We hire out loading and packing cells to machine shops, and we build that equipment ourselves. Our fitters now load lathes and stack cases by hand at most sites, so we need a floor-standing three-axis gantry robot with straight-line motion and no wrist.

1. Quantity 50 a year. Aim for €15,000 each in parts and labour, without control cabinet, gripper and fence.
2. Working travel is 5,030 mm along, 1,050 mm across and 1,100 mm up and down.
3. It carries 30 kg at the tool, gripper included, at 750 mm/s along and across and 500 mm/s vertically.
4. The tool face must come down to 650 mm above the floor or lower.
5. Lathes and conveyors stand along it. Both long sides must be open for 5 m at a stretch, up to 1,350 mm high. One short end must be open to 1,350 mm, the other to 1,100 mm.
6. It must fit a floor area of 2.2 x 7.1 m under a 3.7 m ceiling, at any position of the axes.
7. It travels to site in pieces of 300 kg at most, 1,100 kg in all, and is put up by two fitters with a lift truck.
8. Our grippers take four M8 screws on a 96 mm square and two 6 mm dowels at (-48, 0) and (48, 10) mm from its centre. They need eight 24 V signal cores and a 6 mm air hose.
9. Supply is 220 V, with 1.9 kW of motors in all. Our cabinet plugs in at one corner. A power cut must not drop the load.
10. It returns to a taught point within ±0.5 mm under the same load.
11. It works two shifts indoors, dry but dusty, behind our fence. Wearing parts must be catalogue goods.
12. The maker is a general machine builder with machining, sheet metal, welding, joinery and assembly. Outside firms supply castings, mouldings, forgings, extrusions, gears, grinding, heat treatment and coatings.

The designer's answer:

**What has to move**

1. I work with these estimated masses: bridge 89 kg, carriage 36 kg, ram 27 kg, payload 30 kg. The long axis (X) moves 182 kg, the cross axis (Y) 93 kg and the vertical axis (Z) 57 kg.
2. The worst load on one side comes with the tool 575 mm off centre between rails 1,600 mm apart. That side carries 44.5 + 0.86 x 93 = 124 kg, or 1,220 N.

**Six metres without a post**

3. Layout: four columns, two runway beams and a bridge between them. A single runway with a cantilevered arm would carry all 1,790 N, sag half as much again, and twist as well. Posts at mid-length would halve the span but close the long sides.
4. The columns stand 6,000 mm apart along and are 150 x 150 x 6 mm tube. With the feet rigidly anchored, four of them give about 7,400 N/mm at rack height. A stop at the X drive's peak of 2,685 N therefore moves the frame about 0.4 mm. One tie bar joins the columns of one short end, and the other end stays open.
5. The beams are 170 x 120 x 5 mm steel tube, I = 6.4 million mm⁴. The 1,220 N at mid-span sags a beam 4.1 mm if its ends turn freely (FL³/48EI), and a quarter of that if they are clamped. Four M14 bolts through shims at each column bring it towards the lower figure. Aluminium of the same section would sag three times as far. Hollow section also keeps a beam with its rail and rack near 240 kg.
6. Thin tube is not straight enough for guides. Steel seats are welded on, the beam is stress relieved, and the seats are ground together over its whole length. Rail and rack each lie against a ground shoulder, so neither needs aligning on the beam.

**Driving both ends of the bridge in step**

7. Drive: rack and pinion, module 2, 24 teeth. A 32 mm ball screw over 5.6 m whips at about 245 rpm; with 32 mm lead that is 130 mm/s, against the 750 needed.
8. One 750 W servo drives both racks through a two-output gearbox and a cross shaft. Two servos would need a second drive and a second gearbox, and the cost aim speaks against them.
9. The couplings clamp without keys, so the bridge can be squared with both pinions in mesh. Shim packs under each bridge end, in steps of 0.05 mm, set the backlash to 0.1 mm at the tightest place.
10. What each axis has, before friction and rotor inertia:
   - X: 2.39 N m x 10 x 0.9 / 24 mm = 895 N, or 4.9 m/s² on 182 kg. Speed is 300 rpm x 151 mm = 754 mm/s. Peak torque is 65 N m, and the gearbox is rated 80.
   - Y: 1.27 N m x 10 x 0.9 / 24 mm = 475 N, or 5.1 m/s² on 93 kg, also at 754 mm/s.
   - Z: 2.39 N m x 15 x 0.9 / 24 mm = 1,340 N. Weight takes 560 N, which leaves 13.7 m/s². Speed is 503 mm/s.

**A ram that hangs ahead of the bridge**

11. The bridge is an aluminium extrusion, 160 x 80 mm. Its T-slots take rails, rack, hangers and stops without a drilled pattern for each, and 50 machines a year share one die. Top and underside are skimmed true.
12. The ram hangs 187 mm ahead of the bridge's centre, so it can pass the bridge. Its 560 N puts 1,150 N on the front pair of Y blocks and lifts the rear pair with 590 N. Profile rails take both directions; plain rollers on top would not.
13. The ram is one piece, 60 x 90 x 1,600 mm. A telescopic ram would be lower, but the ceiling allows the simple one, which costs less. Four blocks guide it, 266 mm apart vertically.
14. Ram and payload put 0.9 N m on the Z motor. Its spring-applied brake holds 3.2 N m, 3.6 times as much.
15. Carriage and housing plates are milled 6061, because bores, dowel holes and block seats must agree. At this volume a casting would need a pattern and the same machining.

**Leads across three axes**

16. Three energy chains of 75 mm bend radius carry the leads, 7.5 times the thickest cable (10 mm). The X chain lies in a tray outside the right beam, the Y chain behind the bridge. The Z chain hangs in front of the ram.
17. Tool lead and air hose run inside the hollow ram, with slack so that the tool plate can be let down.
18. Limit switches trip 30 mm before the X and Y buffers and 15 mm before those of Z. At peak force X needs 0.75² x 182 / (2 x 2,685) = 19 mm, without rotor inertia.

**Making**

- Columns, beams, tie bar: sawn hollow section, laser-cut plates, welded, and painted except on the seats of rail and rack. The saw takes 6 m, so each beam has a 290 mm stub over the far column.
- Bridge and ram: extruded, sawn, skimmed, drilled, anodised.
- Saddles, hangers, carriage and housing plates: milled aluminium.
- Half shafts and spacers: turned C45, with the shafts' journals and pinion seats ground.
- Trays, arms, chain bracket: laser-cut sheet, folded where needed.
- Bought: rails, blocks, racks, pinions, reducers, servos, couplings, bearings, buffers, chains, switches.

**Assembly and service**

1. Stand the columns, each anchored before it is let go, as about 70 N at the head tips one that stands free, and bolt in the tie bar. Leave the anchor nuts just slack enough to shift the feet in their 24 mm holes, and tighten them once the beams are on. Level the beams on jack screws, shim the 3 mm gaps and tighten.
2. Fit rails, racks, stops and the X chain's trays, then a saddle on each pair of blocks.
3. Build the bridge with gearbox and shafts on a bench. Lower it, square it, shim the mesh, tighten the saddle screws through its top, and clamp the couplings. Add the X motor, the Y tray and the Y chain.
4. Fit the carriage and the Y drive. Build the ram with its guides on a bench and slide it in from the front.
5. Fit the Z drive, the Z and X chains and the remaining cables. Retighten the floor anchors before it runs.
6. In service, lower the ram onto its buffers before the Z motor or reducer comes off. Grease elbows are reached through the plates or beside them.

**Check against the brief**

- Cost: not costed. The single X motor, sawn tube, one-piece ram and catalogue drives serve it. Parts and labour must be priced against the €15,000 before release, clamp included.
- Travel: met, 5,030 x 1,050 x 1,100 mm inside the limit switches.
- Payload and speeds: met by calculation for a load centred under the ram, at 754, 754 and 503 mm/s against 750, 750 and 500. The buyer has yet to name any offset, which must then be calculated.
- Low reach: met, 587 mm against 650.
- Open sides: met. 5,700 mm is free between the feet (5,000 asked), 1,508 mm high under the beams (1,350 asked). The tied end is free to 1,250 mm (1,100 asked), the other to 1,508 mm (1,350 asked).
- Room: met, about 2.0 x 6.45 m with tray and cable loops, and 3.35 m high with the ram up, within 2.2 x 7.1 m and 3.7 m.
- Mass: met by estimate. The heaviest lift is about 240 kg of the 300 allowed. The pieces add up to about 960 kg without cables and floor anchors, 140 kg below the limit; it should still be weighed. Putting it up with two fitters and a lift truck: to be tested.
- Gripper, signals and air: met, with four M8 threads on a 96 mm square, 6 mm dowel holes at (-48, 0) and (48, 10) mm, an 8-pole 24 V socket and a fitting for 6 mm hose.
- Supply: met, 750 + 400 + 750 = 1,900 W, with plug sockets on one column.
- Maker: met. Extrusions, grinding, stress relief and coatings come from outside; apart from bought parts, the rest is in-house work.
- Power cut: met by calculation for the load, 3.2 N m of brake against 0.9. X and Y have no holding brakes.
- Repeatability: to be tested. At the lowest tool height, 5 m/s² across bends the ram by roughly 2.5 mm if its steel rails are not counted, so it needs time to settle. That time, reducer play and heat have to be worked out against the ±0.5 mm before release.
- Dust and two shifts: to be tested. Blocks have wipers, but racks and pinions lie open. Covers for them, and a life calculation for guides and gearing, are still needed. Wearing parts are catalogue goods: met. The pinions are stock ones, keyed and lightly pressed on, and a set screw in the hub bears on the key; straight teeth don't push them along the shaft. A 4 mm end washer would need pinions with a recess, as only 1 mm is free in front of those of Y and Z.
- Known trade-offs: beam sag changes along the travel, so points are taught in place. The Z buffers take an overrun at full speed, not a free fall. That stays open: 57 kg falling 1.14 m bring about 640 J, for which stronger buffers or a catch must be added.
- Ram held safely while the fence is open: missed, as the motor brake alone holds it. Before release, a spring-applied clamp on one of the ram's rails must be added to the motor brake, to hold the ram whenever the fence is open. Its holding force, its room in the housing and its release, for which the X and Y chains have no lane free, have to be worked out, and it adds cost. The model that follows lacks this clamp.

design.py (build123d, millimetres) builds the pieces and their assembly, and ends with product, the parts list, where each made piece names the folder of its shop programs. Part 1 of 4:

FILE: design.py
"""Four-column XYZ gantry robot with rack drives: 5030 x 1050 x 1100 mm of working travel, 30 kg at the tool.

The bridge (X) runs along y, the carriage (Y) along x, the ram (Z) along z. Sizes ending in _Z are heights above the floor;
on bridge and carriage, y counts back from the bridge's front face, and on the carriage x counts from the ram's middle.
"""
from functools import cache
from math import acos, atan2, cos, degrees, dist, pi, radians, sin, sqrt, tan

from build123d import *


# Metric screws: thread pitch, tap drill, clearance hole, counterbore, ISO 4762 head and key
PITCH = {4: 0.7, 5: 0.8, 6: 1, 8: 1.25, 12: 1.75, 14: 2}
CORE = {4: 3.3, 5: 4.2, 6: 5, 8: 6.8, 12: 10.2, 14: 12}
CLEAR = {4: 4.5, 5: 5.5, 6: 6.6, 8: 9, 14: 16}
CBORE = {5: 10, 6: 11, 8: 15}
SINK = {5: 5.5, 6: 7, 8: 9}
HEAD = {4: 7, 5: 8.5, 6: 10, 8: 13, 14: 21}
HEX_KEY = {4: 3, 5: 4, 6: 5, 8: 6, 14: 12}
DOWEL_D, DOWEL_L, WASHER = 6, 20, (6.4, 12, 1.6)
DOWEL_DEPTH, DOWEL_SLOT = DOWEL_L / 2 + 1, (8, DOWEL_D + 0.02)  # the slot lies along the line between two dowels, and takes up the scatter of their distance
LEAD_IN = 0.5
EDGE_BREAK = 0.3  # on cut edges that a hand meets; drawn only where it is filed by hand

# Columns and tie bar
SPAN, RUN = 1600, 6000
COLUMN, TUBE_R = 150, 12
COLUMN_WALL, TUBE_WALL = 6, 5
PLATE_T, GUSSET_T = 20, 15
FOOT, FOOT_R, ANCHOR_D, ANCHOR_PITCH = 300, 8, 24, 225
HEAD_W, HEAD_L, HEAD_R, HEAD_Z = 260, 300, 3, 1485
COLUMN_L = HEAD_Z - 2 * PLATE_T
GUSSET_W = (FOOT - COLUMN) / 2
FOOT_GUSSET = (155, 55, 52)  # height, height of the knee, width at the tip
HEAD_GUSSET = (120, 28, 20)
CLAMP_PITCH = (220, 240)
JACK_PITCH, SHIM, SHIM_SLOT = (220, 170), 50, 15
FIXTURE_D, FIXTURE_PITCH = CLEAR[6], 100  # two holes under column or beam, by which a plate is held while its edges are broken
BRACE_PITCH, BRACE_Z = (95, 175), 1150
TIE, TIE_WALL, TIE_R, TIE_Z = 60, 3, 6, 1310
TIE_PLATE, TIE_PLATE_T, TIE_PITCH, TIE_JACK_PITCH = 120, 10, 92, (46, 96)
TIE_L = SPAN - COLUMN - 2 * TIE_PLATE_T

# Runway beams
LEVEL_GAP = 3
BEAM_W, BEAM_H, CAP_T = 170, 120, 5
BEAM_L = RUN + HEAD_L - 2 * CAP_T
STOCK_L = 6000  # a stub is butt-welded on over the far column
STUB_L = BEAM_L - STOCK_L
BEAM_PARTS = {STOCK_L: -STUB_L / 2, STUB_L: STOCK_L / 2}  # the middle of each length along the beam
BEAM_Z = HEAD_Z + LEVEL_GAP + PLATE_T
RAIL_SEAT_W, RAIL_SEAT_T, RACK_SEAT_H, RACK_SEAT_T = 60, 4, 32, 5
RAIL_SHOULDER, RACK_SHOULDER, RACK_SHOULDER_W = 3, 5, 4  # heights of the datum edges for rail and rack, and the width of the latter
# Both seats are machined on the welded beam; they are welded on in three lengths, each of which is roughed in one clamping
SEAT_LENGTHS, RAIL_SEAT_L, RAIL_SEAT_HOLES = 3, 1820, 31
LEDGE_W, LEDGE_H, LEDGE_WALL, LEDGE_R = 20, 50, 2, 3
X_RAIL_Z = BEAM_Z + BEAM_H + RAIL_SEAT_T
X_RACK_Z = 1562
VENT_D = 4  # vents for welding
LEDGE_Z = X_RACK_Z - RACK_SHOULDER_W
X_STOP, X_STOP_PITCH, X_STOP_SINK, X_BUFFER_H = (55, 50, 50), (32, 28), 12, 35
BUFFER, SMALL_BUFFER = (30, 40, 8, 12), (20, 25, 6, 8)  # diameter, height, stud, stud length

# Travels from buffer to buffer, and where the axes stand. Each limit switch trips its lead before the buffer, and the working travel ends 5 before that
X_TRAVEL, Y_TRAVEL, Z_TRAVEL = 5100, 1120, 1140
X_LEAD, Y_LEAD, Z_LEAD = 30, 30, 15  # at full speed and load the drives stop in 24, 22 and 6
X_NEAR, BRIDGE_Y, CARRIAGE_X = 610, 2960, -175
Y_MIDDLE = -50  # so that, with a buffer squeezed, the tool plate clears the left X rack and the pinion the right end cover
SHOW_STEP = 0.04  # seconds

# Profile guides: HGR25 rails with HGL25CA blocks, HGR20 rails with HGH20CA blocks; screws stop 0.5 short in the blocks' 6 deep threads
RAIL = {25: dict(w=23, h=22, hole=7, bore=11, sink=9, holes=91, end=30), 20: dict(w=20, h=17.5, hole=6, bore=9.5, sink=8.5, holes=26, end=20)}
BLOCK = {25: dict(w=48, l=84, body=58, h=36, under=5.5, pitch=(35, 35), screw=6, deep=6), 20: dict(w=44, l=77.5, body=50.5, h=30, under=4.6, pitch=(36, 32), screw=5, deep=6)}
RAIL_PITCH, GUIDE_PLAY, FOOT_CHAMFER = 60, 0.03, 1
X_NIPPLE, Y_NIPPLE, Z_NIPPLE, GREASE_HOLE = (30, 14), (5, 28), (5, 14), 16  # how far each grease elbow stands out of its block, and how far it rises

# Racks and pinions, module 2, with DIN 6885 keys
MODULE, TEETH, PRESSURE_ANGLE, BACKLASH = 2, 24, 20, 0.1
TOOTH_PITCH, PINION_R = pi * MODULE, MODULE * TEETH / 2
RACK, RACK_HOLE, RACK_BORE, RACK_HOLE_TEETH, LONG_RACK, SHORT_RACK = 24, 8, 7, 20, 840, 200
RACK_SEAT_TEETH, RACK_STUB_TEETH = 320, 40  # the lengths of the rack's seat and of its stub, with which the rack ends
SEAT_TEETH = SEAT_LENGTHS * RACK_SEAT_TEETH + RACK_STUB_TEETH
RACK_SEAT_Y = (RUN - SEAT_TEETH * TOOTH_PITCH) / 2
X_RACK_Y = RACK_SEAT_Y + (SEAT_TEETH - LONG_RACK) * TOOTH_PITCH
MESH = RACK - MODULE + PINION_R
PINION_W, PINION_L, HUB_D, PINION_GAP, X_PINION_GAP = 25, 40, 43, 1, 3
SHAFT_D, KEY_W, KEY_H, KEY_L, KEY_AT, KEY_SEAT, KEYWAY_TOP = 25, 8, 7, 32, 23, 8.5, 15.8
SHAFT_END, END_THREAD = 5, 18  # the shaft ends inside the pinion's face; its thread takes the tool that draws the pinion on
HUB_SCREW = (33, 6)  # distance from the pinion's face, and length, of the set screw that bears on the key
PINION_SEAT_D, COLLAR_D = SHAFT_D + 0.02, 35  # n6 seat, and the reducers' shaft shoulder

# Extrusions with 8 mm T-slots; the faces that carry rails, racks, saddles and hangers are milled true
SLOT_OPEN, SLOT_LIP, SLOT_W, SLOT_KNEE, SLOT_DEPTH, SLOT_WALL, SKIN = 8.2, 4.5, 13.6, 11, 14, 3, 4
NUT_W, NUT_T, NUT_L, RACK_STRIP_L, PORT_DEPTH = 12, 6, 20, 1200, 18

# Bridge
BRIDGE_L, BRIDGE_W, BRIDGE_H, BRIDGE_Z = 1550, 160, 80, 1682
BRIDGE_TOP_Z = BRIDGE_Z + BRIDGE_H
FLAT_SLOTS, SIDE_SLOTS, BRIDGE_PORTS = (20, 60, 100, 140), (20, 60), (120, 40)
COVER_T, COVER_H = 8, 104
PAD_T, SADDLE_SCREWS, DRIVER_HOLE = 10, (26, 80), 14  # the wall is thicker under the saddle screws and the earth screws
SADDLE_IN, SADDLE_OUT, SADDLE_FRONT, SADDLE_BACK, SADDLE_T, SADDLE_Z = 75, 115, -30, 340, 38, 1658
SADDLE_FLOOR, SADDLE_SEAT_END, SADDLE_SCREW_IN = BRIDGE_Z - SADDLE_Z, 10, 50
MESH_SHIM = 1  # two packs under each end of the bridge set the depth of its pinion in the rack
BRIDGE_SEAT = SADDLE_FLOOR - MESH_SHIM
POCKET_R, POCKET_END, POCKET_PLAY, SEAT_PLAY, BLOCK_GRIP = 9, 20, 2, 0.5, 6.5
BLOCK_POCKET, X_BLOCKS = X_RAIL_Z + BLOCK[25]["h"] - SADDLE_Z, (42, 268)
X_MIDDLE = X_NEAR + (X_TRAVEL + SADDLE_FRONT + SADDLE_BACK) / 2
X_STOP_OFF = (X_TRAVEL + SADDLE_BACK - SADDLE_FRONT + X_STOP[1]) / 2 + BUFFER[1]
Y_RACK_X = -484
Y_STOP, Y_STOP_SCREWS, Y_STOP_SINK, Y_BUFFER_OFF = (118, 40, 40), (32, 56, 80, 104), 16, 22
STRIKER, STRIKER_PITCH, STRIKER_X = (36, 30, 65), 18, 25
STRIKER_Y = BRIDGE_W + Y_BUFFER_OFF

# Cross shaft
SHAFT_Y, SHAFT_Z = 280, X_RACK_Z + MESH
HANGERS, HANGER_T, HANGER_HALF, HANGER_DROP, HANGER_KNEE = (258, 610), 45, 42, 56, 40
TONGUE_FRONT, TONGUE_BACK, TONGUE_T, HANGER_STEP = 80, 160, 24, 8
BEARING_BORE, BEARING_D, BEARING_W, BEARING_RING, BEARING_SHOULDER, BEARING_EDGE = 30, 62, 16, 40.4, 55, 1  # 6206
BEARING_CAP_D, BEARING_CAP_T, BEARING_CAP_PITCH = 84, 4, 52
SPIGOT_D, SPIGOT_L = BEARING_D - 0.1, (HANGER_T - BEARING_W) / 2
SHAFT_TIP = SPAN / 2 - BEAM_W / 2 - RACK_SEAT_T - X_PINION_GAP
COUPLING_D, COUPLING_L, COUPLING_HUB, COUPLING_X, COUPLING_SCREW = 68, 74, 26, 136, (23, 9, 24)
COUPLING_GAP = COUPLING_L - 2 * COUPLING_HUB  # both shafts end with their hubs, so that the diaphragms are free
SHAFT_L, GEARBOX_SHAFT_L = SHAFT_TIP - COUPLING_X - COUPLING_GAP / 2, 2 * COUPLING_X - COUPLING_GAP
SHAFT_BODY_D, JOURNAL_D, SHAFT_FILLET = 35, BEARING_BORE + 0.01, 0.8
SHOULDERS = (SHAFT_TIP - HANGERS[1] + BEARING_W / 2, SHAFT_TIP - HANGERS[0] - BEARING_W / 2)
SPACER_L, SPACER_COLLAR, SPACER_D, SPACER_BORE = SHOULDERS[0] - BEARING_W - PINION_L, 26, 38, BEARING_BORE + 0.2
GEARBOX_W, GEARBOX_L, GEARBOX_DROP, GEARBOX_PITCH = 190, 120, 72, (150, 90)
GEARBOX_FLANGE, GEARBOX_EYE, GEARBOX_HOLES = (138, 110, 20), 70, 84
BRACKET_T, BRACKET_STEP, BRACKET_PITCH, X_ADAPTER_L = 18, 4, 140, 55
GEARBOX_TOP = BRIDGE_Z - BRACKET_T - SHAFT_Z

# Carriage and Z housing
DECK_Z, DECK_T = BRIDGE_TOP_Z + BLOCK[20]["h"], 16
HOUSING_Z, HOUSING_H = DECK_Z + DECK_T, 360
RAM_W, RAM_D, RAM_L, RAM_Y = 60, 90, 1600, -107
BACK_W, BACK_T, BACK_Y = 200, 16, -32
WALL_T, FRONT_T, SIDE_L, TOP_GAP = 12, 20, 124, 15
BLOCK_SHOULDER, SIDE_DOWELS = 2, (105, 255)
SIDE_X = RAM_W / 2 + BLOCK[20]["h"]
FRONT_Y = BACK_Y - SIDE_L - FRONT_T
RIB_T, RIB_FOOT, RIB_TOP, RIB_TOE, RIB_RIM = 16, 200, 32, 25, 32
RIB_X = (BACK_W - RIB_T) / 2
DECK_HALF, DECK_BACK, WING_X, WING_Y, DECK_NOSE = 130, 208, 295, (5, 173), 44
RAM_WINDOW = (104, -34)  # width and back of the fork that takes the ram from the front
FACE_ROWS, BACK_ROWS, Z_BLOCKS = (18, 126, 234, 342), (30, 180, 330), (47, 313)
BACK_FEET, RIB_FEET, BACK_DOWELS, SIDE_FOOT = (-45, 0, 45), (70, 170), (-78, 78), -92
Y_DRIVE_X, Y_DRIVE_Y = 220, FLAT_SLOTS[1] - RACK_HOLE + MESH
RAM_SLOT = 18
Z_DRIVE_X, Z_DRIVE_Z, Z_RACK_Z = MESH - RACK_HOLE - RAM_SLOT, 2060, 890
STEADY, STEADY_L = (7, 268), 70  # the screw in the left gusset that pushes the Z reducer home in its seat, the way its teeth push it

# Planetary reducers, and servos with the usual 60 and 80 mm flanges
PILOT_D, PILOT_H, FLANGE_T, RING_D = 80, 3, 20, 104
Y_REDUCER = dict(flange=130, pitch=108, ring=34, head=112, head_h=60, neck=20)
Z_REDUCER = dict(flange=120, pitch=98, ring=58, head=80, head_h=50)
SERVO_400 = dict(flange=60, pilot=50, circle=70, screw=5, shaft=14, reach=30, length=115)
SERVO_750 = dict(flange=80, pilot=70, circle=90, screw=6, shaft=19, reach=35, length=135)
SERVO_BRAKED = dict(SERVO_750, length=170)
SERVO_FLANGE_T, SERVO_PLUGS, PLUG_H, INPUT_D, UNIT_PLAY = 8, (50, 15), 18, 32, 0.05
Y_MOTOR_H = FLANGE_T + Y_REDUCER["ring"] + Y_REDUCER["head_h"] / 2
Y_MOTOR_OFF = Y_REDUCER["head"] / 2 + Y_REDUCER["neck"]
Z_MOTOR_OFF = FLANGE_T + Z_REDUCER["ring"] + Z_REDUCER["head_h"]
X_MOTOR_OFF = GEARBOX_L / 2 + X_ADAPTER_L
OUTPUT_REACH = HOUSING_Z - BRIDGE_TOP_Z - PINION_GAP

# Ram
RAM_TOP_Z = HOUSING_Z + HOUSING_H + TOP_GAP
RAM_Z = RAM_TOP_Z - RAM_L
RAM_FRONT_WALL, RAM_GROOVE, RAM_PORTS, RAM_RAIL_AT = 9, (20, 2), (46, 30), 825
RAM_ROW = range(150, 1550, 50)
CHEEK_W, CHEEK_T, CHEEK_H, CHEEK_ROWS, CHEEK_FEET = 70, 24, 94, (38, 76), 48
Z_BUFFER_X, CHEEK_BUFFER = 21.5, (13, RAM_Y - RAM_D / 2 - FRONT_Y - FRONT_T / 2)
BUFFER_SEATS = (RAM_Z + CHEEK_H + SMALL_BUFFER[1] + Z_TRAVEL - HOUSING_Z, HOUSING_H + TOP_GAP - SMALL_BUFFER[1])  # in the front plate's lower and upper edge
TOOL_PLATE, TOOL_PITCH = (120, 150, 16), 96
TOOL_DOWELS = ((-TOOL_PITCH / 2, 0), (TOOL_PITCH / 2, 10))  # one is offset, so that the gripper goes on one way only
SLACK_SWING, SLACK_STEP, SLACK_WAVES = 24, 70, 14  # the tool's leads lie in waves inside the ram
TOOL_SOCKET, AIR_PORT = (-14, 16, 1.5, 16), (12, 10, 1, 8)  # y, thread, pitch, length
TOP_W, TOP_T, TOP_BACK = 96, 12, 55

# Energy chains, their trays and brackets
SHEET, BEND_R = 2, 2
EARTH_D, LEAD_D, SIGNAL_D, POWER_D, BRAKED_D = 3.6, 3.5, 6, 7.5, 10
# The lines as they lie side by side in the X chain, each between two dividers; the middle eight go on through the Y chain
LINES = {"bridge earth": EARTH_D, "bridge trunk": SIGNAL_D, "carriage earth": EARTH_D, "air": SIGNAL_D, "carriage trunk": SIGNAL_D, "Z power": BRAKED_D, "Z encoder": SIGNAL_D,
         "tool": SIGNAL_D, "Y encoder": SIGNAL_D, "Y power": POWER_D, "X power": POWER_D, "X encoder": SIGNAL_D}
LANE_PLAY, DIVIDER_T, Z_LANE = 1, 1.5, 19
FIXED_BEND = 3.4  # bend radius in diameters where a cable doesn't move


def lanes(names):
    """The middle of each line's lane, from the middle of them all."""
    widths = [LINES[name] + LANE_PLAY + DIVIDER_T for name in names]
    return {name: sum(widths[:k]) + (widths[k] - sum(widths)) / 2 for k, name in enumerate(names)}


# Bend radius (7.5 times the thickest cable, 10 times and more the others), outer height and width, window,
# the links of the fixed leg, the half turn and the moving leg as they stand, and the lanes across it. The Y chain lies on its side behind the bridge, where a foot keeps it out of the tray's bend
X_CHAIN = dict(r=75, h=30, w=118, window=50, fixed=25, bow=4, moving=22, lanes=lanes(list(LINES)))
Y_CHAIN = dict(r=75, h=30, w=84, window=40, fixed=7, bow=4, moving=5, lanes=lanes(list(LINES)[2:-2]), foot=BEND_R)
Z_CHAIN = dict(r=75, h=36, w=66, window=32, fixed=10, bow=4, moving=9, lanes={"air": -Z_LANE, "tool": Z_LANE})
CHAINS = {"X": X_CHAIN, "Y": Y_CHAIN, "Z": Z_CHAIN}
CHAIN_SIDE, CHAIN_FLOOR, CHAIN_PIN, CHAIN_PLAY, CHAIN_TAB, CHAIN_TAB_T, CHAIN_SCREWS = 6, 3, 10, 0.15, 24, 6, 28
CABLE_CLAMP = (5, 8)  # thickness, and height over the cables
X_CHAIN_X, X_CHAIN_END, ARM, ARM_SCREWS = 176, 145, (40, 225, 105, 175, 6), ((55, 140), (95, 140))
X_TRAY, SHELF = dict(l=1860, w=158, first=90, second=62), dict(l=1860, w=153, first=60, second=12)
X_TRAY_Y, X_TRAYS, X_TRAY_SCREWS, X_TRAY_SCREW_H = 540, 3, (-810, -270, 270, 810), 75
DRAIN_D = 6  # in the floors of X tray and glide shelf
X_TRAY_Z = SADDLE_Z + SADDLE_T - 2 * X_CHAIN["r"] - X_CHAIN["h"] - SHEET
CARRIER, CARRIER_X, CARRIER_SCREWS = (48, 100, 6), -73, 26
Y_TRAY = dict(l=1820, w=2 * Y_CHAIN["r"] + Y_CHAIN["h"] + 2 * (BEND_R + SHEET), first=12, second=72)
Y_TRAY_Y, Y_TRAY_Z = DECK_BACK + CARRIER[2] - BEND_R - SHEET, BRIDGE_Z + HANGER_STEP
Y_TRAY_WALL, Y_TRAY_END = (-700, 140), 97  # how far its rear wall is high, and its screws outside each rail
LANES_Y, TRAY_CLAMP, TRAY_CLAMP_SCREWS = 322, (16, 132, 20), 118
TRAY_EXITS, TRAY_EXIT_H, TRAY_GROMMET = {"X power": 85, "X encoder": 110}, 20, (12, 8, 4)
Z_LOOP_Y, Z_LOOP_Z = FRONT_Y - Z_CHAIN["h"] / 2 - Z_CHAIN["r"], 1515
TOP_FRONT = FRONT_Y - Z_CHAIN["h"] - 2 * Z_CHAIN["r"] - RAM_Y
CHANNEL_W, CHANNEL_D, CHANNEL_L, CHANNEL_SIDE, CHANNEL_SCREWS = 74, 38, 210, 30, 48
NOSE_W = CHANNEL_W - 2 * SHEET - 0.3
CABLE_WAY, CABLE_NOTCH, RAM_ENTRY = (52, 142), (43, 22, 34), (5.5, 8)
GROMMET = (8.5, 7, 7)  # hole, bore, length
CLIP_BORE, CLIP_T, CLIP_W, CLIP_REACH = 6.4, 1, 10, 9
CLIP_R = CLIP_BORE / 2 + CLIP_T
CLIP_Y = (-78, FRONT_Y + FRONT_T + 15)  # a clip behind and one ahead of each Z rail keep the tool's leads off it
CLIP_SCREWS = ((CLIP_Y[0], CABLE_WAY[1] + CLIP_REACH), (CLIP_Y[1] - CLIP_REACH, HOUSING_H / 2))

# Limit switches and their distributor boxes
SWITCH_D, SWITCH_PITCH, SWITCH_L, SWITCH_GAP = 12, 1, 40, 2
X_SWITCHES, X_SWITCH_Y, Z_SWITCHES = (40, 64), 188, (56, 327)
Y_SWITCHES = [STRIKER_X + s * (STRIKER[0] / 2 + BUFFER[1] + Y_LEAD) for s in (-1, 1)]
FLAG, FLAG_PITCH = (60, 16, 10), 28
HUB_BOX, HUB_SCREWS, HUB_PLUG_H, BRIDGE_HUB, DECK_HUB_Y = (90, 36, 20), 76, 35, (678, 264), 90
HUB_PORTS = ((22, 9), (22, -9), (2, 9), (2, -9), (-20, 0))  # four switches and the trunk
TERMINAL_BOX, GLAND_PITCH, GLAND_ROW, GLAND_H = (146, 120, 104), 28, 5, 20
GLANDS = {name: 19 if d > SIGNAL_D else 15 for name, d in (LINES | {"frame earth": EARTH_D}).items()}  # across the flats of M16 and M12

# Earth points, each a ring terminal on bare metal, under a conical spring washer and a screw of its own
FRAME_EARTH, BRIDGE_EARTHS, DECK_EARTH, TRAY_EARTH = (55, 3100), (755, 730), (-40, 150), (680, 230)
EARTH_WASHER = (5.3, 11, 1.2)  # DIN 6796
LUG_D, LUG_T, LUG_L, LUG_H = 12, 1, 16, 3

UP, DOWN, RIGHT, LEFT, BACK, FRONT = (0, 0, 1), (0, 0, -1), (1, 0, 0), (-1, 0, 0), (0, 1, 0), (0, -1, 0)
ON_BASE, UNDER = (Align.CENTER, Align.CENTER, Align.MIN), (Align.CENTER, Align.CENTER, Align.MAX)
HANGING = (Align.CENTER, Align.MAX)
SIDES = (-1, 1)


# ---- Patterns and features that the pieces share

def corners(a, b=None):
    """The four corners of a centred rectangle or square."""
    return [(i * a / 2, j * (b or a) / 2) for i in SIDES for j in SIDES]


def facing(points, way):
    """A place at each point, with its z pointing that way."""
    return [Location(Plane(p, z_dir=way)) for p in points]


def drill(points, way, d, depth):
    """Holes into the face that looks that way."""
    with Locations(*facing(points, way)):
        Cylinder(d / 2, depth, align=UNDER, mode=Mode.SUBTRACT)


def tap(points, way, d, depth):
    """Blind threads, drilled three pitches deeper."""
    drill(points, way, d, depth)
    drill(points, way, CORE[d], depth + 3 * PITCH[d])


def counterbore(points, way, d, depth, sink=None):
    """Clearance holes that sink a cap screw's head."""
    drill(points, way, CLEAR[d], depth)
    drill(points, way, CBORE[d], sink or SINK[d])


def dowel_slots(points, way, along, depth):
    """Slots into the face that looks that way; each holds a dowel between its flanks only."""
    for point in points:
        with BuildSketch(Plane(point, x_dir=along, z_dir=way), mode=Mode.PRIVATE) as slot:
            SlotOverall(*DOWEL_SLOT)
        extrude(slot.sketch, amount=-depth, mode=Mode.SUBTRACT)


def patch(x0, x1, y0, y1, r=0, mode=Mode.ADD):
    """A rectangle between these limits in the open sketch."""
    with Locations(((x0 + x1) / 2, (y0 + y1) / 2)):
        if r:
            RectangleRounded(abs(x1 - x0), abs(y1 - y0), r, mode=mode)
        else:
            Rectangle(abs(x1 - x0), abs(y1 - y0), mode=mode)


def outline(*points, mode=Mode.ADD):
    """A polygon in the open sketch, whichever way round its corners are given."""
    area = sum(a[0] * b[1] - b[0] * a[1] for a, b in zip(points, points[1:] + points[:1]))
    Polygon(*(points if area > 0 else points[::-1]), align=None, mode=mode)


def rims(part, d):
    """The circular edges of that diameter."""
    return part.edges().filter_by(GeomType.CIRCLE).filter_by(lambda e: abs(2 * e.radius - d) < 0.001)


def row(count, pitch):
    """Evenly spaced places about zero."""
    return [(k - (count - 1) / 2) * pitch for k in range(count)]


def rail_holes(size):
    return row(RAIL[size]["holes"], RAIL_PITCH)


def rail_length(size):
    return (RAIL[size]["holes"] - 1) * RAIL_PITCH + 2 * RAIL[size]["end"]


def rack_holes(teeth):
    return [k * TOOTH_PITCH for k in range(RACK_HOLE_TEETH // 2, teeth, RACK_HOLE_TEETH)]


def link_pitch(chain):
    return 2 * chain["r"] * sin(pi / 2 / chain["bow"])


def link_count(chain):
    return chain["fixed"] + chain["bow"] + chain["moving"]


def leg(chain, end):
    """From the middle of the chain's half turn to the tab of its fixed or moving end."""
    return chain[end] * link_pitch(chain) + chain["h"] / 2


def chain_pins(chain, travel=0):
    """The pins of a chain that lies in a U, legs along +x and the fixed one at -y, once its moving end has travelled so far."""
    r, pitch = chain["r"], link_pitch(chain)
    start, centre = chain["fixed"] * pitch, travel / 2

    def track(s):
        into = s - start + centre
        turn = min(max(into / r, 0), pi)
        return centre - r * sin(turn) + abs(into - r * turn), -r * cos(turn)

    for _ in range(6):
        pins, s = [track(0)], 0
        for _ in range(link_count(chain)):
            while abs(short := pitch - dist(track(s), pins[-1])) > 1e-6:
                s += short
            pins.append(track(s))
        centre += (chain["moving"] * pitch + travel - pins[-1][0]) / 2
    return pins


def chain_bends(chain, travel=0):
    """The angle at each pin, from the fixed end on."""
    pins = chain_pins(chain, travel)
    headings = [0] + [degrees(atan2(b[1] - a[1], a[0] - b[0])) for a, b in zip(pins, pins[1:])]
    return [b - a for a, b in zip(headings, headings[1:])]


def chain_holes(chain, end, lift=0):
    """The two screw holes of the chain's fixed or moving end, lift outside its back."""
    y = (chain["r"] + chain["h"] / 2 + lift) * (1 if end == "moving" else -1)
    return [(leg(chain, end) + CHAIN_TAB / 2, y, s * CHAIN_SCREWS / 2) for s in SIDES]


def servo_holes(servo):
    return corners(servo["circle"] / sqrt(2))


RAIL_SEATS = row(SEAT_LENGTHS, RAIL_SEAT_HOLES * RAIL_PITCH)
X_RACK_HOLES = [RACK_SEAT_Y + s - RUN / 2 for s in rack_holes(SEAT_TEETH)]
X_STOP_HOLES = [(x, s * X_STOP_OFF + y) for s in SIDES for x, y in corners(*X_STOP_PITCH)]
X_FLAGS = [(x, X_NEAR + X_SWITCH_Y + y - RUN / 2) for x, y in zip(X_SWITCHES, (X_LEAD - FLAG[0] / 2, X_TRAVEL - X_LEAD + FLAG[0] / 2))]
Z_FLAGS = [HOUSING_Z - RAM_Z + z - stroke for z, stroke in zip(Z_SWITCHES, (Z_TRAVEL - Z_LEAD + FLAG[0] / 2, Z_LEAD - FLAG[0] / 2))]
X_TRAY_MIDDLES = [X_TRAY_Y + (k + 0.5) * X_TRAY["l"] + k for k in range(X_TRAYS)]
X_TRAY_HOLES = [at + y for at in X_TRAY_MIDDLES for y in X_TRAY_SCREWS]
SHELF_Y = sum(X_TRAY_MIDDLES[1:]) / 2
SHELF_HOLES = [y for y in X_TRAY_HOLES if abs(y - SHELF_Y) < SHELF["l"] / 2]
X_LOOP_Y = BRIDGE_Y + X_CHAIN_END - leg(X_CHAIN, "moving")
Y_LOOP_X = CARRIAGE_X + CARRIER_X - CHAIN_TAB / 2 - leg(Y_CHAIN, "moving")
Y_LOOP_Y, Y_LOOP_Z = DECK_BACK + CARRIER[2] + Y_CHAIN["h"] / 2 + Y_CHAIN["r"], Y_TRAY_Z + SHEET + Y_CHAIN["w"] / 2
X_ANCHOR = [(X_LOOP_Y + x - X_TRAY_MIDDLES[1], X_CHAIN_X - BEAM_W / 2 + z) for x, _, z in chain_holes(X_CHAIN, "fixed")]
Y_ANCHOR = [(Y_LOOP_X + x, Y_TRAY["w"], Y_LOOP_Z - Y_TRAY_Z - z) for x, _, z in chain_holes(Y_CHAIN, "fixed")]
TRAY_CLAMPS, CLAMP_ROWS = (*HANGERS, SPAN / 2 + Y_TRAY_END), [LANES_Y + s * TRAY_CLAMP_SCREWS / 2 for s in SIDES]
Y_TRAY_HOLES = [(x, CLAMP_ROWS[0] - Y_TRAY_Y) for x in (-TRAY_CLAMPS[-1], *TRAY_CLAMPS)]
Y_TRAY_NUTS = [(x, y - Y_TRAY_Y, 0) for x, y in [(x, CLAMP_ROWS[1]) for x in TRAY_CLAMPS] + [(BRIDGE_HUB[0] + s * HUB_SCREWS / 2, BRIDGE_HUB[1]) for s in SIDES] + [TRAY_EARTH]]
Y_TRAY_EXITS = [(x, Y_TRAY["w"] - SHEET, TRAY_EXIT_H) for x in TRAY_EXITS.values()]
SADDLE_HOLES = [(s * (SPAN / 2 - SADDLE_SCREW_IN) + x, y) for s in SIDES for x, y in corners(*SADDLE_SCREWS)]
GEARBOX_DOWELS = [s * GEARBOX_PITCH[0] / 2 for s in SIDES]
CHANNEL_HOLES = [(s * CHANNEL_SCREWS / 2, TOP_T / 2) for s in SIDES] + [(z, Z_LOOP_Z + x - RAM_TOP_Z) for x, _, z in chain_holes(Z_CHAIN, "moving")]
X_BLOCK_HOLES = [(x, at + y) for at in X_BLOCKS for x, y in corners(*BLOCK[25]["pitch"])]
Y_BLOCKS = [(s * RIB_X, y) for s in SIDES for y in FLAT_SLOTS[::3]]
Y_BLOCK_HOLES = [(a + x, b + y) for a, b in Y_BLOCKS for x, y in corners(*BLOCK[20]["pitch"])]
Z_BLOCK_HOLES = [(RAM_Y - BACK_Y + y, at + z - HOUSING_H / 2) for at in Z_BLOCKS for z, y in corners(*BLOCK[20]["pitch"])]
WALL_X = SIDE_X + WALL_T / 2
HOUSING_FEET = [(x, BACK_Y + BACK_T / 2) for x in BACK_FEET] + [(s * RIB_X, y) for s in SIDES for y in RIB_FEET] + [(s * WALL_X, BACK_Y + SIDE_FOOT) for s in SIDES]
CLINCH_HOLE = 6.4


# ---- Frame

def box_tube(w, h, wall, r, length, plane):
    """A length of hollow section, centred on the plane."""
    with BuildPart() as tube:
        with BuildSketch(plane):
            RectangleRounded(w, h, r)
            RectangleRounded(w - 2 * wall, h - 2 * wall, r - wall, mode=Mode.SUBTRACT)
        extrude(amount=length / 2, both=True)
    return tube.part


def make_column_tube():
    middle = HEAD_Z / 2
    with BuildPart() as column:
        add(box_tube(COLUMN, COLUMN, COLUMN_WALL, TUBE_R, COLUMN_L, Plane.XY))
        for s in SIDES:
            drill([(x, s * COLUMN / 2, BRACE_Z - middle + z) for x, z in corners(*BRACE_PITCH)], (0, s, 0), 6, COLUMN_WALL)
        drill([(COLUMN / 2, y, TIE_Z - middle + z) for y, z in corners(TIE_PITCH)], RIGHT, 6, COLUMN_WALL)
    return column.part


def fixture_holes():
    drill([(0, s * FIXTURE_PITCH / 2, PLATE_T) for s in SIDES], UP, FIXTURE_D, PLATE_T)


def make_foot_plate():
    with BuildPart() as plate:
        with BuildSketch():
            RectangleRounded(FOOT, FOOT, FOOT_R)
            with GridLocations(ANCHOR_PITCH, ANCHOR_PITCH, 2, 2):
                Circle(ANCHOR_D / 2, mode=Mode.SUBTRACT)
        extrude(amount=PLATE_T)
        fixture_holes()
    return plate.part


def make_head_plate():
    with BuildPart() as plate:
        with BuildSketch():
            RectangleRounded(HEAD_W, HEAD_L, HEAD_R)
        extrude(amount=PLATE_T)
        drill([(x, y, PLATE_T) for x, y in corners(*CLAMP_PITCH)], UP, CLEAR[14], PLATE_T)
        drill([(x, y, PLATE_T) for x, y in corners(*JACK_PITCH)], UP, 12, PLATE_T)
        fixture_holes()
    return plate.part


def gusset(height, knee, tip):
    with BuildPart() as plate:
        with BuildSketch():
            outline((0, 0), (GUSSET_W, 0), (GUSSET_W, knee), (tip, height), (0, height))
        extrude(amount=GUSSET_T / 2, both=True)
    return plate.part


def make_foot_gusset():
    return gusset(*FOOT_GUSSET)


def make_head_gusset():
    return gusset(*HEAD_GUSSET)


def make_tie_tube():
    return box_tube(TIE, TIE, TIE_WALL, TIE_R, TIE_L, Plane.YZ)


def make_tie_plate():
    with BuildPart() as plate:
        with BuildSketch():
            RectangleRounded(TIE_PLATE, TIE_PLATE, HEAD_R)
        extrude(amount=TIE_PLATE_T)
        drill([(x, y, TIE_PLATE_T) for x, y in corners(TIE_PITCH)], UP, 8, TIE_PLATE_T)  # wide, for the weldment's tolerance
        drill([(x, y, TIE_PLATE_T) for x, y in corners(*TIE_JACK_PITCH)], UP, 6, TIE_PLATE_T)
        drill([(0, 0, TIE_PLATE_T)], UP, 10, TIE_PLATE_T)  # vents the tube for welding
    return plate.part


def beam_tube(side, length):
    """One length of the runway on that side; the right one also takes the chain trays and the limit flags."""
    shift = X_MIDDLE - RUN / 2
    with BuildPart() as beam:
        with Locations((0, 0, BEAM_H / 2)):
            add(box_tube(BEAM_W, BEAM_H, TUBE_WALL, TUBE_R, length, Plane.XZ))
        with Locations((0, -BEAM_PARTS[length], 0)):
            drill([(0, 0, 0)], DOWN, VENT_D, TUBE_WALL)
            drill([(0, shift + at + y, BEAM_H) for at in RAIL_SEATS for y in row(RAIL_SEAT_HOLES, RAIL_PITCH)], UP, 6, TUBE_WALL)
            drill([(x, shift + y, BEAM_H) for x, y in X_STOP_HOLES], UP, 8, TUBE_WALL)
            drill([(-side * BEAM_W / 2, y, X_RACK_Z + RACK_HOLE - BEAM_Z) for y in X_RACK_HOLES], (-side, 0, 0), 6, TUBE_WALL)
            if side > 0:
                drill([(x, y + s * FLAG_PITCH / 2, BEAM_H) for x, y in X_FLAGS for s in SIDES], UP, 5, TUBE_WALL)
                drill([(BEAM_W / 2, y - RUN / 2, X_TRAY_Z + X_TRAY_SCREW_H - BEAM_Z) for y in X_TRAY_HOLES], RIGHT, 5, TUBE_WALL)
                drill([(*FRAME_EARTH, BEAM_H)], UP, 5, TUBE_WALL)
    return beam.part


def make_left_beam_tube():
    return beam_tube(-1, STOCK_L)


def make_left_beam_stub():
    return beam_tube(-1, STUB_L)


def make_right_beam_tube():
    return beam_tube(1, STOCK_L)


def make_right_beam_stub():
    return beam_tube(1, STUB_L)


def make_beam_pad():
    with BuildPart() as pad:
        with BuildSketch():
            RectangleRounded(HEAD_W, HEAD_L, HEAD_R)
        extrude(amount=PLATE_T)
        drill([(x, y, PLATE_T) for x, y in corners(*CLAMP_PITCH)], UP, 14, PLATE_T)
        fixture_holes()
    return pad.part


def make_beam_cap():
    """Closes the beam and its ledge."""
    with BuildPart() as cap:
        with BuildSketch() as face:
            edge, step = BEAM_W / 2, LEDGE_Z - BEAM_Z
            outline((-edge, 0), (edge + LEDGE_W, 0), (edge + LEDGE_W, step), (edge, step), (edge, BEAM_H), (-edge, BEAM_H))
            fillet(face.vertices().group_by(Axis.Y)[-1], TUBE_R)
        extrude(amount=CAP_T / 2, both=True)
    return cap.part


def make_rail_seat():
    """The rail lies against the shoulder at +x."""
    with BuildPart() as seat:
        with BuildSketch(Plane.XZ):
            patch(-RAIL_SEAT_W / 2, RAIL_SEAT_W / 2, -RAIL_SEAT_T, 0)
            patch(RAIL[25]["w"] / 2, RAIL_SEAT_W / 2, 0, RAIL_SHOULDER)
        extrude(amount=RAIL_SEAT_L / 2, both=True)
        drill([(0, y, 0) for y in row(RAIL_SEAT_HOLES, RAIL_PITCH)], UP, 6, RAIL_SEAT_T)
    return seat.part


def make_stop_pad():
    with BuildPart() as pad:
        Box(RAIL_SEAT_W, X_STOP[1], RAIL_SEAT_T, align=UNDER)
        drill([(x, y, 0) for x, y in corners(*X_STOP_PITCH)], UP, 8, RAIL_SEAT_T)
    return pad.part


def rack_seat(teeth):
    """The rack stands on the shoulder at +x."""
    length = teeth * TOOTH_PITCH
    with BuildPart() as seat:
        Box(RACK_SEAT_T, length, RACK_SEAT_H, align=(Align.MIN, Align.CENTER, Align.MIN))
        Box(RACK_SEAT_T + RACK_SHOULDER, length, RACK_SHOULDER_W, align=(Align.MIN, Align.CENTER, Align.MIN))
        drill([(RACK_SEAT_T, y - length / 2, RACK_SHOULDER_W + RACK_HOLE) for y in rack_holes(teeth)], RIGHT, 6, RACK_SEAT_T)
    return seat.part


def make_rack_seat():
    return rack_seat(RACK_SEAT_TEETH)


def make_rack_seat_stub():
    return rack_seat(RACK_STUB_TEETH)


def make_rack_ledge():
    with BuildPart() as ledge:
        add(box_tube(LEDGE_W, LEDGE_H, LEDGE_WALL, LEDGE_R, STOCK_L, Plane.XZ))
        drill([(0, 0, -LEDGE_H / 2)], DOWN, VENT_D, LEDGE_WALL)
    return ledge.part


def make_rack_ledge_stub():
    return box_tube(LEDGE_W, LEDGE_H, LEDGE_WALL, LEDGE_R, STUB_L, Plane.XZ)


def make_x_stop():
    w, l, h = X_STOP
    with BuildPart() as stop:
        with BuildSketch():
            RectangleRounded(w, l, 2)
        extrude(amount=h)
        counterbore([(x, y, h) for x, y in corners(*X_STOP_PITCH)], UP, 8, h, X_STOP_SINK)
        tap([(0, l / 2, X_BUFFER_H)], BACK, BUFFER[2], BUFFER[3] + 3)
    return stop.part


def make_flag():
    """The steel target of a limit switch."""
    l, w, h = FLAG
    with BuildPart() as flag:
        Box(l, w, h, align=ON_BASE)
        counterbore([(s * FLAG_PITCH / 2, 0, h) for s in SIDES], UP, 5, h)
    return flag.part


def channel(l, w, first, second):
    """A folded channel along x, open upward, with its first wall at y = 0."""
    with BuildPart() as folded:
        with BuildSketch(Plane.YZ):
            high = 2 * max(first, second)
            patch(0, w, 0, high, BEND_R + SHEET)
            patch(SHEET, w - SHEET, SHEET, high, BEND_R, Mode.SUBTRACT)
            patch(0, w / 2, first, high, mode=Mode.SUBTRACT)
            patch(w / 2, w, second, high, mode=Mode.SUBTRACT)
        extrude(amount=l / 2, both=True)
    return folded.part


def break_ends(folded):
    """Breaks the edges across a tray inside and out, for the hand and the chain."""
    chamfer(folded.faces().filter_by(Axis.X).edges().filter_by(lambda e: e.length > SHEET + EDGE_BREAK), EDGE_BREAK)


def make_x_tray():
    with BuildPart() as tray:
        add(channel(**X_TRAY))
        break_ends(tray)
        drill([(x, 0, X_TRAY_SCREW_H) for x in X_TRAY_SCREWS], FRONT, 6, SHEET)
        drill([(-x, y, 0) for x, y in X_ANCHOR], DOWN, CLINCH_HOLE, SHEET)
        drill([(x, X_TRAY["w"] / 2, 0) for x in X_TRAY_SCREWS], DOWN, DRAIN_D, SHEET)
    return tray.part


def make_glide_shelf():
    """Covers the fixed cables, and carries the X chain's upper run where it sags beyond the lower one."""
    with BuildPart() as shelf:
        add(channel(**SHELF))
        break_ends(shelf)
        drill([(SHELF_Y - y, 0, X_TRAY_SCREW_H - X_CHAIN["h"]) for y in SHELF_HOLES], FRONT, 6, SHEET)
        drill([(x, SHELF["w"] / 2, 0) for x in X_TRAY_SCREWS], DOWN, DRAIN_D, SHEET)
    return shelf.part


def make_y_tray():
    """The Y chain slides on its floor, between its walls; the high part of the rear one takes the fixed end."""
    with BuildPart() as tray:
        add(channel(**Y_TRAY))
        with BuildSketch(Plane.XY.offset(Y_TRAY["first"])):
            for s, x in zip(SIDES, Y_TRAY_WALL):
                patch(x, s * Y_TRAY["l"] / 2, 0, Y_TRAY["w"])
        extrude(amount=Y_TRAY["second"], mode=Mode.SUBTRACT)
        break_ends(tray)
        drill([(x, y, 0) for x, y in Y_TRAY_HOLES], DOWN, CLEAR[6], SHEET)
        drill(Y_TRAY_NUTS, DOWN, CLINCH_HOLE, SHEET)
        drill(Y_ANCHOR, BACK, CLINCH_HOLE, SHEET)
        drill(Y_TRAY_EXITS, FRONT, TRAY_GROMMET[0], SHEET)
    return tray.part


# ---- Bridge

def t_slots(places):
    """Cuts a T-slot into the open sketch below each place."""
    with Locations(*places):
        Rectangle(SLOT_OPEN, SLOT_DEPTH, align=HANGING, mode=Mode.SUBTRACT)
        half = [(SLOT_W / 2, -SLOT_LIP), (SLOT_W / 2, -SLOT_KNEE), (SLOT_OPEN / 2, -SLOT_DEPTH)]
        outline(*half, *[(-x, y) for x, y in reversed(half)], mode=Mode.SUBTRACT)


def slot_walls(places):
    """Keeps a wall round each slot out of the extrusion's void."""
    with Locations(*places):
        Rectangle(SLOT_W + 2 * SLOT_WALL, SLOT_DEPTH + SLOT_WALL, align=HANGING, mode=Mode.SUBTRACT)


def bridge_section():
    slots = [Location((y - BRIDGE_W / 2, s * BRIDGE_H / 2), 90 - 90 * s) for y in FLAT_SLOTS for s in SIDES]
    slots += [Location((s * BRIDGE_W / 2, z - BRIDGE_H / 2), -90 * s) for z in SIDE_SLOTS for s in SIDES]
    with BuildSketch() as voids:
        Rectangle(BRIDGE_W - 2 * SKIN, BRIDGE_H - 2 * SKIN)
        slot_walls(slots)
        with Locations(*corners(BRIDGE_W, BRIDGE_H)):
            Rectangle(52, 52, mode=Mode.SUBTRACT)
        Rectangle(SKIN, BRIDGE_H, mode=Mode.SUBTRACT)
        for first, second in (FLAT_SLOTS[:2], FLAT_SLOTS[2:]):
            patch(first - BRIDGE_W / 2, second - BRIDGE_W / 2, -BRIDGE_H / 2, PAD_T - BRIDGE_H / 2, mode=Mode.SUBTRACT)
        patch(BRIDGE_W / 2 - PAD_T, BRIDGE_W / 2, -BRIDGE_H / 2, BRIDGE_H / 2, mode=Mode.SUBTRACT)
        fillet(voids.vertices(), 1.5)
    with BuildSketch() as section:
        RectangleRounded(BRIDGE_W, BRIDGE_H, 3)
        t_slots(slots)
        add(voids.sketch, mode=Mode.SUBTRACT)
        with Locations(*corners(*BRIDGE_PORTS)):
            Circle(CORE[6] / 2, mode=Mode.SUBTRACT)
    return section.sketch


def make_bridge_beam():
    section = Plane.YZ * bridge_section()
    with BuildPart() as beam:
        extrude(section, amount=BRIDGE_L / 2, both=True)
        for s in SIDES:
            drill([(s * BRIDGE_L / 2, y, z) for y, z in corners(*BRIDGE_PORTS)], (s, 0, 0), 6, PORT_DEPTH)
        drill([(x, y, BRIDGE_H / 2) for x, y in SADDLE_HOLES], UP, DRIVER_HOLE, SKIN)
        drill([(x, y, -BRIDGE_H / 2) for x, y in SADDLE_HOLES], DOWN, CLEAR[8], PAD_T)
        drill([(x, BRIDGE_W / 2, 0) for x in BRIDGE_EARTHS], BACK, 5, PAD_T)
    return beam.part


def make_end_cover():
    with BuildPart() as cover:
        with BuildSketch():
            patch(0.5 - BRIDGE_W / 2, BRIDGE_W / 2 - 0.5, 0.5 - BRIDGE_H / 2, COVER_H - BRIDGE_H / 2, 3)
        extrude(amount=COVER_T)
        counterbore([(x, y, COVER_T) for x, y in corners(*BRIDGE_PORTS)], UP, 6, COVER_T, COVER_T / 2)
    return cover.part


def nut_strip(length, holes, d):
    with BuildPart() as strip:
        Box(length, NUT_W, NUT_T, align=UNDER)
        drill([(x, 0, 0) for x in holes], UP, d, NUT_T)
    return strip.part


def make_rail_strip():
    return nut_strip(rail_length(20), rail_holes(20), 5)


def make_rack_strip():
    return nut_strip(RACK_STRIP_L, [x - SHORT_RACK * TOOTH_PITCH / 2 for x in rack_holes(SHORT_RACK)], 6)


def saddle_pockets(side):
    """Limits in x and y of the guide blocks' pocket, whose inner wall is their shoulder, of the bridge's seat and of the Y tray's."""
    half, past = BLOCK[25]["w"] / 2, POCKET_R + 3
    inner = -side * (SADDLE_IN + past)
    return [(-side * half, side * (half + POCKET_PLAY), SADDLE_FRONT + POCKET_END, SADDLE_BACK - POCKET_END), (inner, -side * SADDLE_SEAT_END, -SEAT_PLAY, BRIDGE_W + SEAT_PLAY),
            (inner, side * (SADDLE_OUT + past), Y_TRAY_Y - POCKET_PLAY, SADDLE_BACK + past)]


def saddle(side):
    """Seats the bridge's end above and two guide blocks below; x = 0 lies over the rail."""
    blocks, *seats = saddle_pockets(side)
    with BuildPart() as plate:
        with BuildSketch():
            patch(-side * SADDLE_IN, side * SADDLE_OUT, SADDLE_FRONT, SADDLE_BACK, 3)
        extrude(amount=SADDLE_T)
        for seat, floor in zip(seats, (BRIDGE_SEAT, SADDLE_FLOOR + HANGER_STEP)):
            with BuildSketch(Plane.XY.offset(floor)):
                patch(*seat, POCKET_R)
            extrude(amount=SADDLE_T, mode=Mode.SUBTRACT)
        with BuildSketch():
            patch(*blocks, POCKET_R)
        extrude(amount=BLOCK_POCKET, mode=Mode.SUBTRACT)
        counterbore([(x, y, SADDLE_T) for x, y in X_BLOCK_HOLES], UP, 6, SADDLE_T, SADDLE_T - BLOCK_POCKET - BLOCK_GRIP)
        drill([(0, y - s * (BLOCK[25]["l"] / 2 + X_NIPPLE[0]), SADDLE_T) for s, y in zip(SIDES, X_BLOCKS)], UP, GREASE_HOLE, SADDLE_T)
        drill([(x - side * SADDLE_SCREW_IN, BRIDGE_W / 2 + y, 0) for x, y in corners(*SADDLE_SCREWS)], DOWN, 8, SADDLE_T)
        tap([(side * Y_TRAY_END, CLAMP_ROWS[0], SADDLE_FLOOR + HANGER_STEP)], UP, 5, 12)
        if side > 0:
            drill([(x, X_SWITCH_Y, 0) for x in X_SWITCHES], DOWN, SWITCH_D, SADDLE_T)
            tap([(x, y, SADDLE_T) for x, y in ARM_SCREWS], UP, 6, 16)
    return plate.part


def make_left_saddle():
    return saddle(-1)


def make_right_saddle():
    return saddle(1)


def make_chain_arm():
    """Reaches out from the top of the right saddle to the X chain's moving end."""
    with BuildPart() as arm:
        with BuildSketch():
            patch(*ARM[:4], 5)
        extrude(amount=ARM[4])
        drill([(x, y, 0) for x, y in ARM_SCREWS], DOWN, CLEAR[6], ARM[4])
        drill([(X_CHAIN_X + s * CHAIN_SCREWS / 2, X_CHAIN_END + CHAIN_TAB / 2, 0) for s in SIDES], DOWN, 6, ARM[4])
    return arm.part

def make_hanger():
    """Reaches back from under the bridge to one bearing of the cross shaft; its step bears on the bridge's back."""
    top, front, heel, step = BRIDGE_Z - SHAFT_Z, TONGUE_FRONT - SHAFT_Y, TONGUE_BACK - SHAFT_Y, BRIDGE_W - SHAFT_Y
    with BuildPart() as hanger:
        with BuildSketch(Plane.YZ) as side:
            outline((front, top), (front, top - TONGUE_T), (heel, top - TONGUE_T), (-HANGER_HALF, -HANGER_KNEE), (-HANGER_HALF, -HANGER_DROP),
                    (HANGER_HALF, -HANGER_DROP), (HANGER_HALF, top + HANGER_STEP), (step, top + HANGER_STEP), (step, top))
            fillet(side.vertices().filter_by(lambda v: v.X > front + 1 and -HANGER_DROP + 1 < v.Y < top - 1), 12)
        extrude(amount=HANGER_T / 2, both=True)
        drill([(-HANGER_T / 2, 0, 0)], LEFT, BEARING_SHOULDER, HANGER_T)
        drill([(-HANGER_T / 2, 0, 0)], LEFT, BEARING_D, SPIGOT_L + BEARING_W)  # H7 for a 6206
        chamfer(rims(hanger, BEARING_D).sort_by(Axis.X)[0], LEAD_IN)
        tap([(-HANGER_T / 2, y, z) for y, z in corners(BEARING_CAP_PITCH)], LEFT, 4, 10)
        drill([(0, y - SHAFT_Y, top) for y in FLAT_SLOTS[2:]], UP, CLEAR[8], TONGUE_T)
        tap([(0, CLAMP_ROWS[0] - SHAFT_Y, top + HANGER_STEP)], UP, 5, 12)
    return hanger.part


def make_bearing_cap():
    with BuildPart() as cap:
        Cylinder(BEARING_CAP_D / 2, BEARING_CAP_T, align=ON_BASE)
        Cylinder(SPIGOT_D / 2, SPIGOT_L, align=UNDER)
        chamfer(cap.edges().group_by(Axis.Z)[0], LEAD_IN)
        Hole(BEARING_SHOULDER / 2)
        drill([(x, y, BEARING_CAP_T) for x, y in corners(BEARING_CAP_PITCH)], UP, CLEAR[4], BEARING_CAP_T)
    return cap.part


def shaft_steps():
    """Diameter, start and end of each length of the half shaft, from the pinion's face: its seat, the spacer's, ground k6 journal, body, journal, the coupling's h7 seat."""
    marks = (SHAFT_END, PINION_L + 2, SHOULDERS[0] - BEARING_W, *SHOULDERS, SHOULDERS[1] + BEARING_W, SHAFT_L)
    return list(zip((PINION_SEAT_D, BEARING_BORE - 0.02, JOURNAL_D, SHAFT_BODY_D, JOURNAL_D, SHAFT_D - 0.01), marks, marks[1:]))


def pinion_fixing(start=0):
    """Cuts the key's seat and the end thread into a shaft along z, whose pinion has its face at start."""
    with Locations(Plane((KEY_SEAT, 0, start + KEY_AT), x_dir=UP, z_dir=RIGHT)):
        add(make_key(), mode=Mode.SUBTRACT)
    tap([(0, 0, start + SHAFT_END)], DOWN, 6, END_THREAD)


def make_half_shaft():
    with BuildPart() as shaft:
        for d, start, end in shaft_steps():
            with Locations((0, 0, start)):
                Cylinder(d / 2, end - start, align=ON_BASE)
        ends = shaft.edges().group_by(Axis.Z)
        chamfer(ends[0] + ends[-1], 1)
        for (d, _, z), (next_d, _, _) in zip(shaft_steps(), shaft_steps()[1:]):
            if abs(next_d - d) > 2 * SHAFT_FILLET:
                fillet(rims(shaft, min(d, next_d)).sort_by_distance((0, 0, z))[0], SHAFT_FILLET)
        pinion_fixing()
    return shaft.part


def make_pinion_spacer():
    with BuildPart() as spacer:
        Cylinder(HUB_D / 2, SPACER_COLLAR, align=ON_BASE)
        Cylinder(SPACER_D / 2, SPACER_L, align=ON_BASE)
        chamfer(spacer.edges().group_by(Axis.Z)[-1], LEAD_IN)
        Hole(SPACER_BORE / 2)
    return spacer.part


def make_gearbox_bracket():
    """Its step bears on the bridge's back like the hangers', and a hole and a slot for the gearbox's two dowels put it in line with their bearings."""
    top = BRACKET_T + BRACKET_STEP
    with BuildPart() as bracket:
        with BuildSketch():
            patch(-GEARBOX_W / 2, GEARBOX_W / 2, TONGUE_FRONT - SHAFT_Y, GEARBOX_L / 2, 3)
        extrude(amount=top)
        with BuildSketch(Plane.XY.offset(BRACKET_T)):
            patch(-GEARBOX_W / 2, GEARBOX_W / 2, TONGUE_FRONT - SHAFT_Y, BRIDGE_W - SHAFT_Y)
        extrude(amount=BRACKET_STEP, mode=Mode.SUBTRACT)
        counterbore([(x, y, top) for x, y in corners(*GEARBOX_PITCH)], UP, 8, top, SINK[8] + BRACKET_STEP)
        drill([(GEARBOX_DOWELS[0], 0, top)], UP, DOWEL_D, top)
        dowel_slots([(GEARBOX_DOWELS[1], 0, top)], UP, RIGHT, top)
        drill([(s * BRACKET_PITCH / 2, y - SHAFT_Y, BRACKET_T) for s in SIDES for y in FLAT_SLOTS[2:]], UP, CLEAR[8], BRACKET_T)
    return bracket.part


def make_y_stop():
    """Carries a buffer, and is the target of the carriage's limit switch."""
    l, w, h = Y_STOP
    with BuildPart() as stop:
        Box(l, w, h, align=(Align.MIN, Align.CENTER, Align.MIN))
        counterbore([(x, 0, h) for x in Y_STOP_SCREWS], UP, 8, h, Y_STOP_SINK)
        tap([(0, 0, Y_BUFFER_OFF)], LEFT, BUFFER[2], BUFFER[3] + 3)
    return stop.part


# ---- Carriage

def make_carriage_plate():
    with BuildPart() as deck:
        with BuildSketch() as plan:
            nose, tip, (wide, back) = DECK_HALF - DECK_NOSE, FRONT_Y + FRONT_T + SEAT_PLAY, RAM_WINDOW
            outline((-nose, tip), (-wide / 2, tip), (-wide / 2, back), (wide / 2, back), (wide / 2, tip), (nose, tip), (DECK_HALF, BACK_Y), (DECK_HALF, WING_Y[0]), (WING_X, WING_Y[0]),
                    (WING_X, WING_Y[1]), (DECK_HALF, WING_Y[1]), (DECK_HALF, DECK_BACK), (-DECK_HALF, DECK_BACK), (-DECK_HALF, BACK_Y))
            fillet(plan.vertices(), 10)
        extrude(amount=DECK_T)
        drill([(Y_DRIVE_X, Y_DRIVE_Y, DECK_T)], UP, PILOT_D, DECK_T)  # H7 for the reducer's pilot
        chamfer(rims(deck, PILOT_D).sort_by(Axis.Z)[-1], LEAD_IN)
        drill([(Y_DRIVE_X + x, Y_DRIVE_Y + y, DECK_T) for x, y in corners(Y_REDUCER["pitch"])], UP, 8, DECK_T)
        counterbore([(x, y, DECK_T) for x, y in Y_BLOCK_HOLES], UP, 5, DECK_T)
        drill([(RIB_X + BLOCK[20]["l"] / 2 + Y_NIPPLE[0], y, DECK_T) for y in FLAT_SLOTS[::3]], UP, GREASE_HOLE, DECK_T)
        counterbore([(STRIKER_X + s * STRIKER_PITCH / 2, STRIKER_Y, DECK_T) for s in SIDES], UP, 8, DECK_T)
        counterbore([(x, y, 0) for x, y in HOUSING_FEET], DOWN, 6, DECK_T)
        hole, slot = [(x, BACK_Y + BACK_T / 2, DECK_T) for x in BACK_DOWELS]
        for d, depth in ((DOWEL_D - 0.2, DECK_T), (DOWEL_D, DOWEL_DEPTH)):  # reamed part way, so that the dowel can't drop out
            drill([hole], UP, d, depth)
        dowel_slots([slot], UP, RIGHT, DOWEL_DEPTH)
        drill([(x, STRIKER_Y, DECK_T) for x in Y_SWITCHES], UP, SWITCH_D, DECK_T)
        drill([(s * HUB_SCREWS / 2, DECK_HUB_Y, DECK_T) for s in SIDES] + [(*DECK_EARTH, DECK_T)], UP, 5, DECK_T)
        tap([(CARRIER_X + s * CARRIER_SCREWS / 2, DECK_BACK, DECK_T / 2) for s in SIDES], BACK, 5, 12)
    return deck.part


def make_chain_carrier():
    """Hangs from the carriage plate's rear edge, and takes the Y chain's moving end along."""
    w, h, t = CARRIER
    with BuildPart() as carrier:
        with BuildSketch():
            patch(-w / 2, w / 2, 0, h, 5)
        extrude(amount=t)
        drill([(s * CARRIER_SCREWS / 2, DECK_T / 2, 0) for s in SIDES], DOWN, 6, t)
        drill([(0, HOUSING_Z - Y_LOOP_Z + s * CHAIN_SCREWS / 2, 0) for s in SIDES], DOWN, 6, t)
    return carrier.part


def make_striker():
    """Hangs behind the bridge and meets the Y buffers."""
    with BuildPart() as striker:
        Box(*STRIKER, align=UNDER)
        tap([(s * STRIKER_PITCH / 2, 0, 0) for s in SIDES], UP, 8, 16)
    return striker.part


def make_back_plate():
    drive = Z_DRIVE_Z - HOUSING_Z
    with BuildPart() as plate:
        Box(BACK_W, BACK_T, HOUSING_H, align=(Align.CENTER, Align.MIN, Align.MIN))
        drill([(Z_DRIVE_X, BACK_T, drive)], BACK, PILOT_D, BACK_T)  # H7 for the reducer's pilot
        chamfer(rims(plate, PILOT_D).sort_by(Axis.Y)[-1], LEAD_IN)
        drill([(Z_DRIVE_X + x, BACK_T, drive + z) for x, z in corners(Z_REDUCER["pitch"])], BACK, 8, BACK_T)
        counterbore([(s * RIB_X, 0, z) for s in SIDES for z in FACE_ROWS], FRONT, 6, BACK_T)
        counterbore([(s * WALL_X, BACK_T, z) for s in SIDES for z in BACK_ROWS], BACK, 6, BACK_T)
        drill([(RAM_SLOT, BACK_T, z) for z in Z_SWITCHES], BACK, SWITCH_D, BACK_T)
        drill([(s * CABLE_WAY[0], BACK_T, CABLE_WAY[1]) for s in SIDES], BACK, GROMMET[0], BACK_T)
        dowel_slots([(-WALL_X, BACK_T, z) for z in SIDE_DOWELS], BACK, UP, BACK_T)  # both are slots, for the carriage plate sets the side plate's height
        tap([(x, BACK_T / 2, 0) for x in BACK_FEET], DOWN, 6, 14)
        drill([(x, BACK_T / 2, 0) for x in BACK_DOWELS], DOWN, DOWEL_D, DOWEL_DEPTH)
    return plate.part


def block_groove():
    """Limits in y of the side plate's groove, whose rear wall is the Z blocks' shoulder."""
    return RAM_Y - BACK_Y - BLOCK[20]["w"] / 2 - POCKET_PLAY, RAM_Y - BACK_Y + BLOCK[20]["w"] / 2
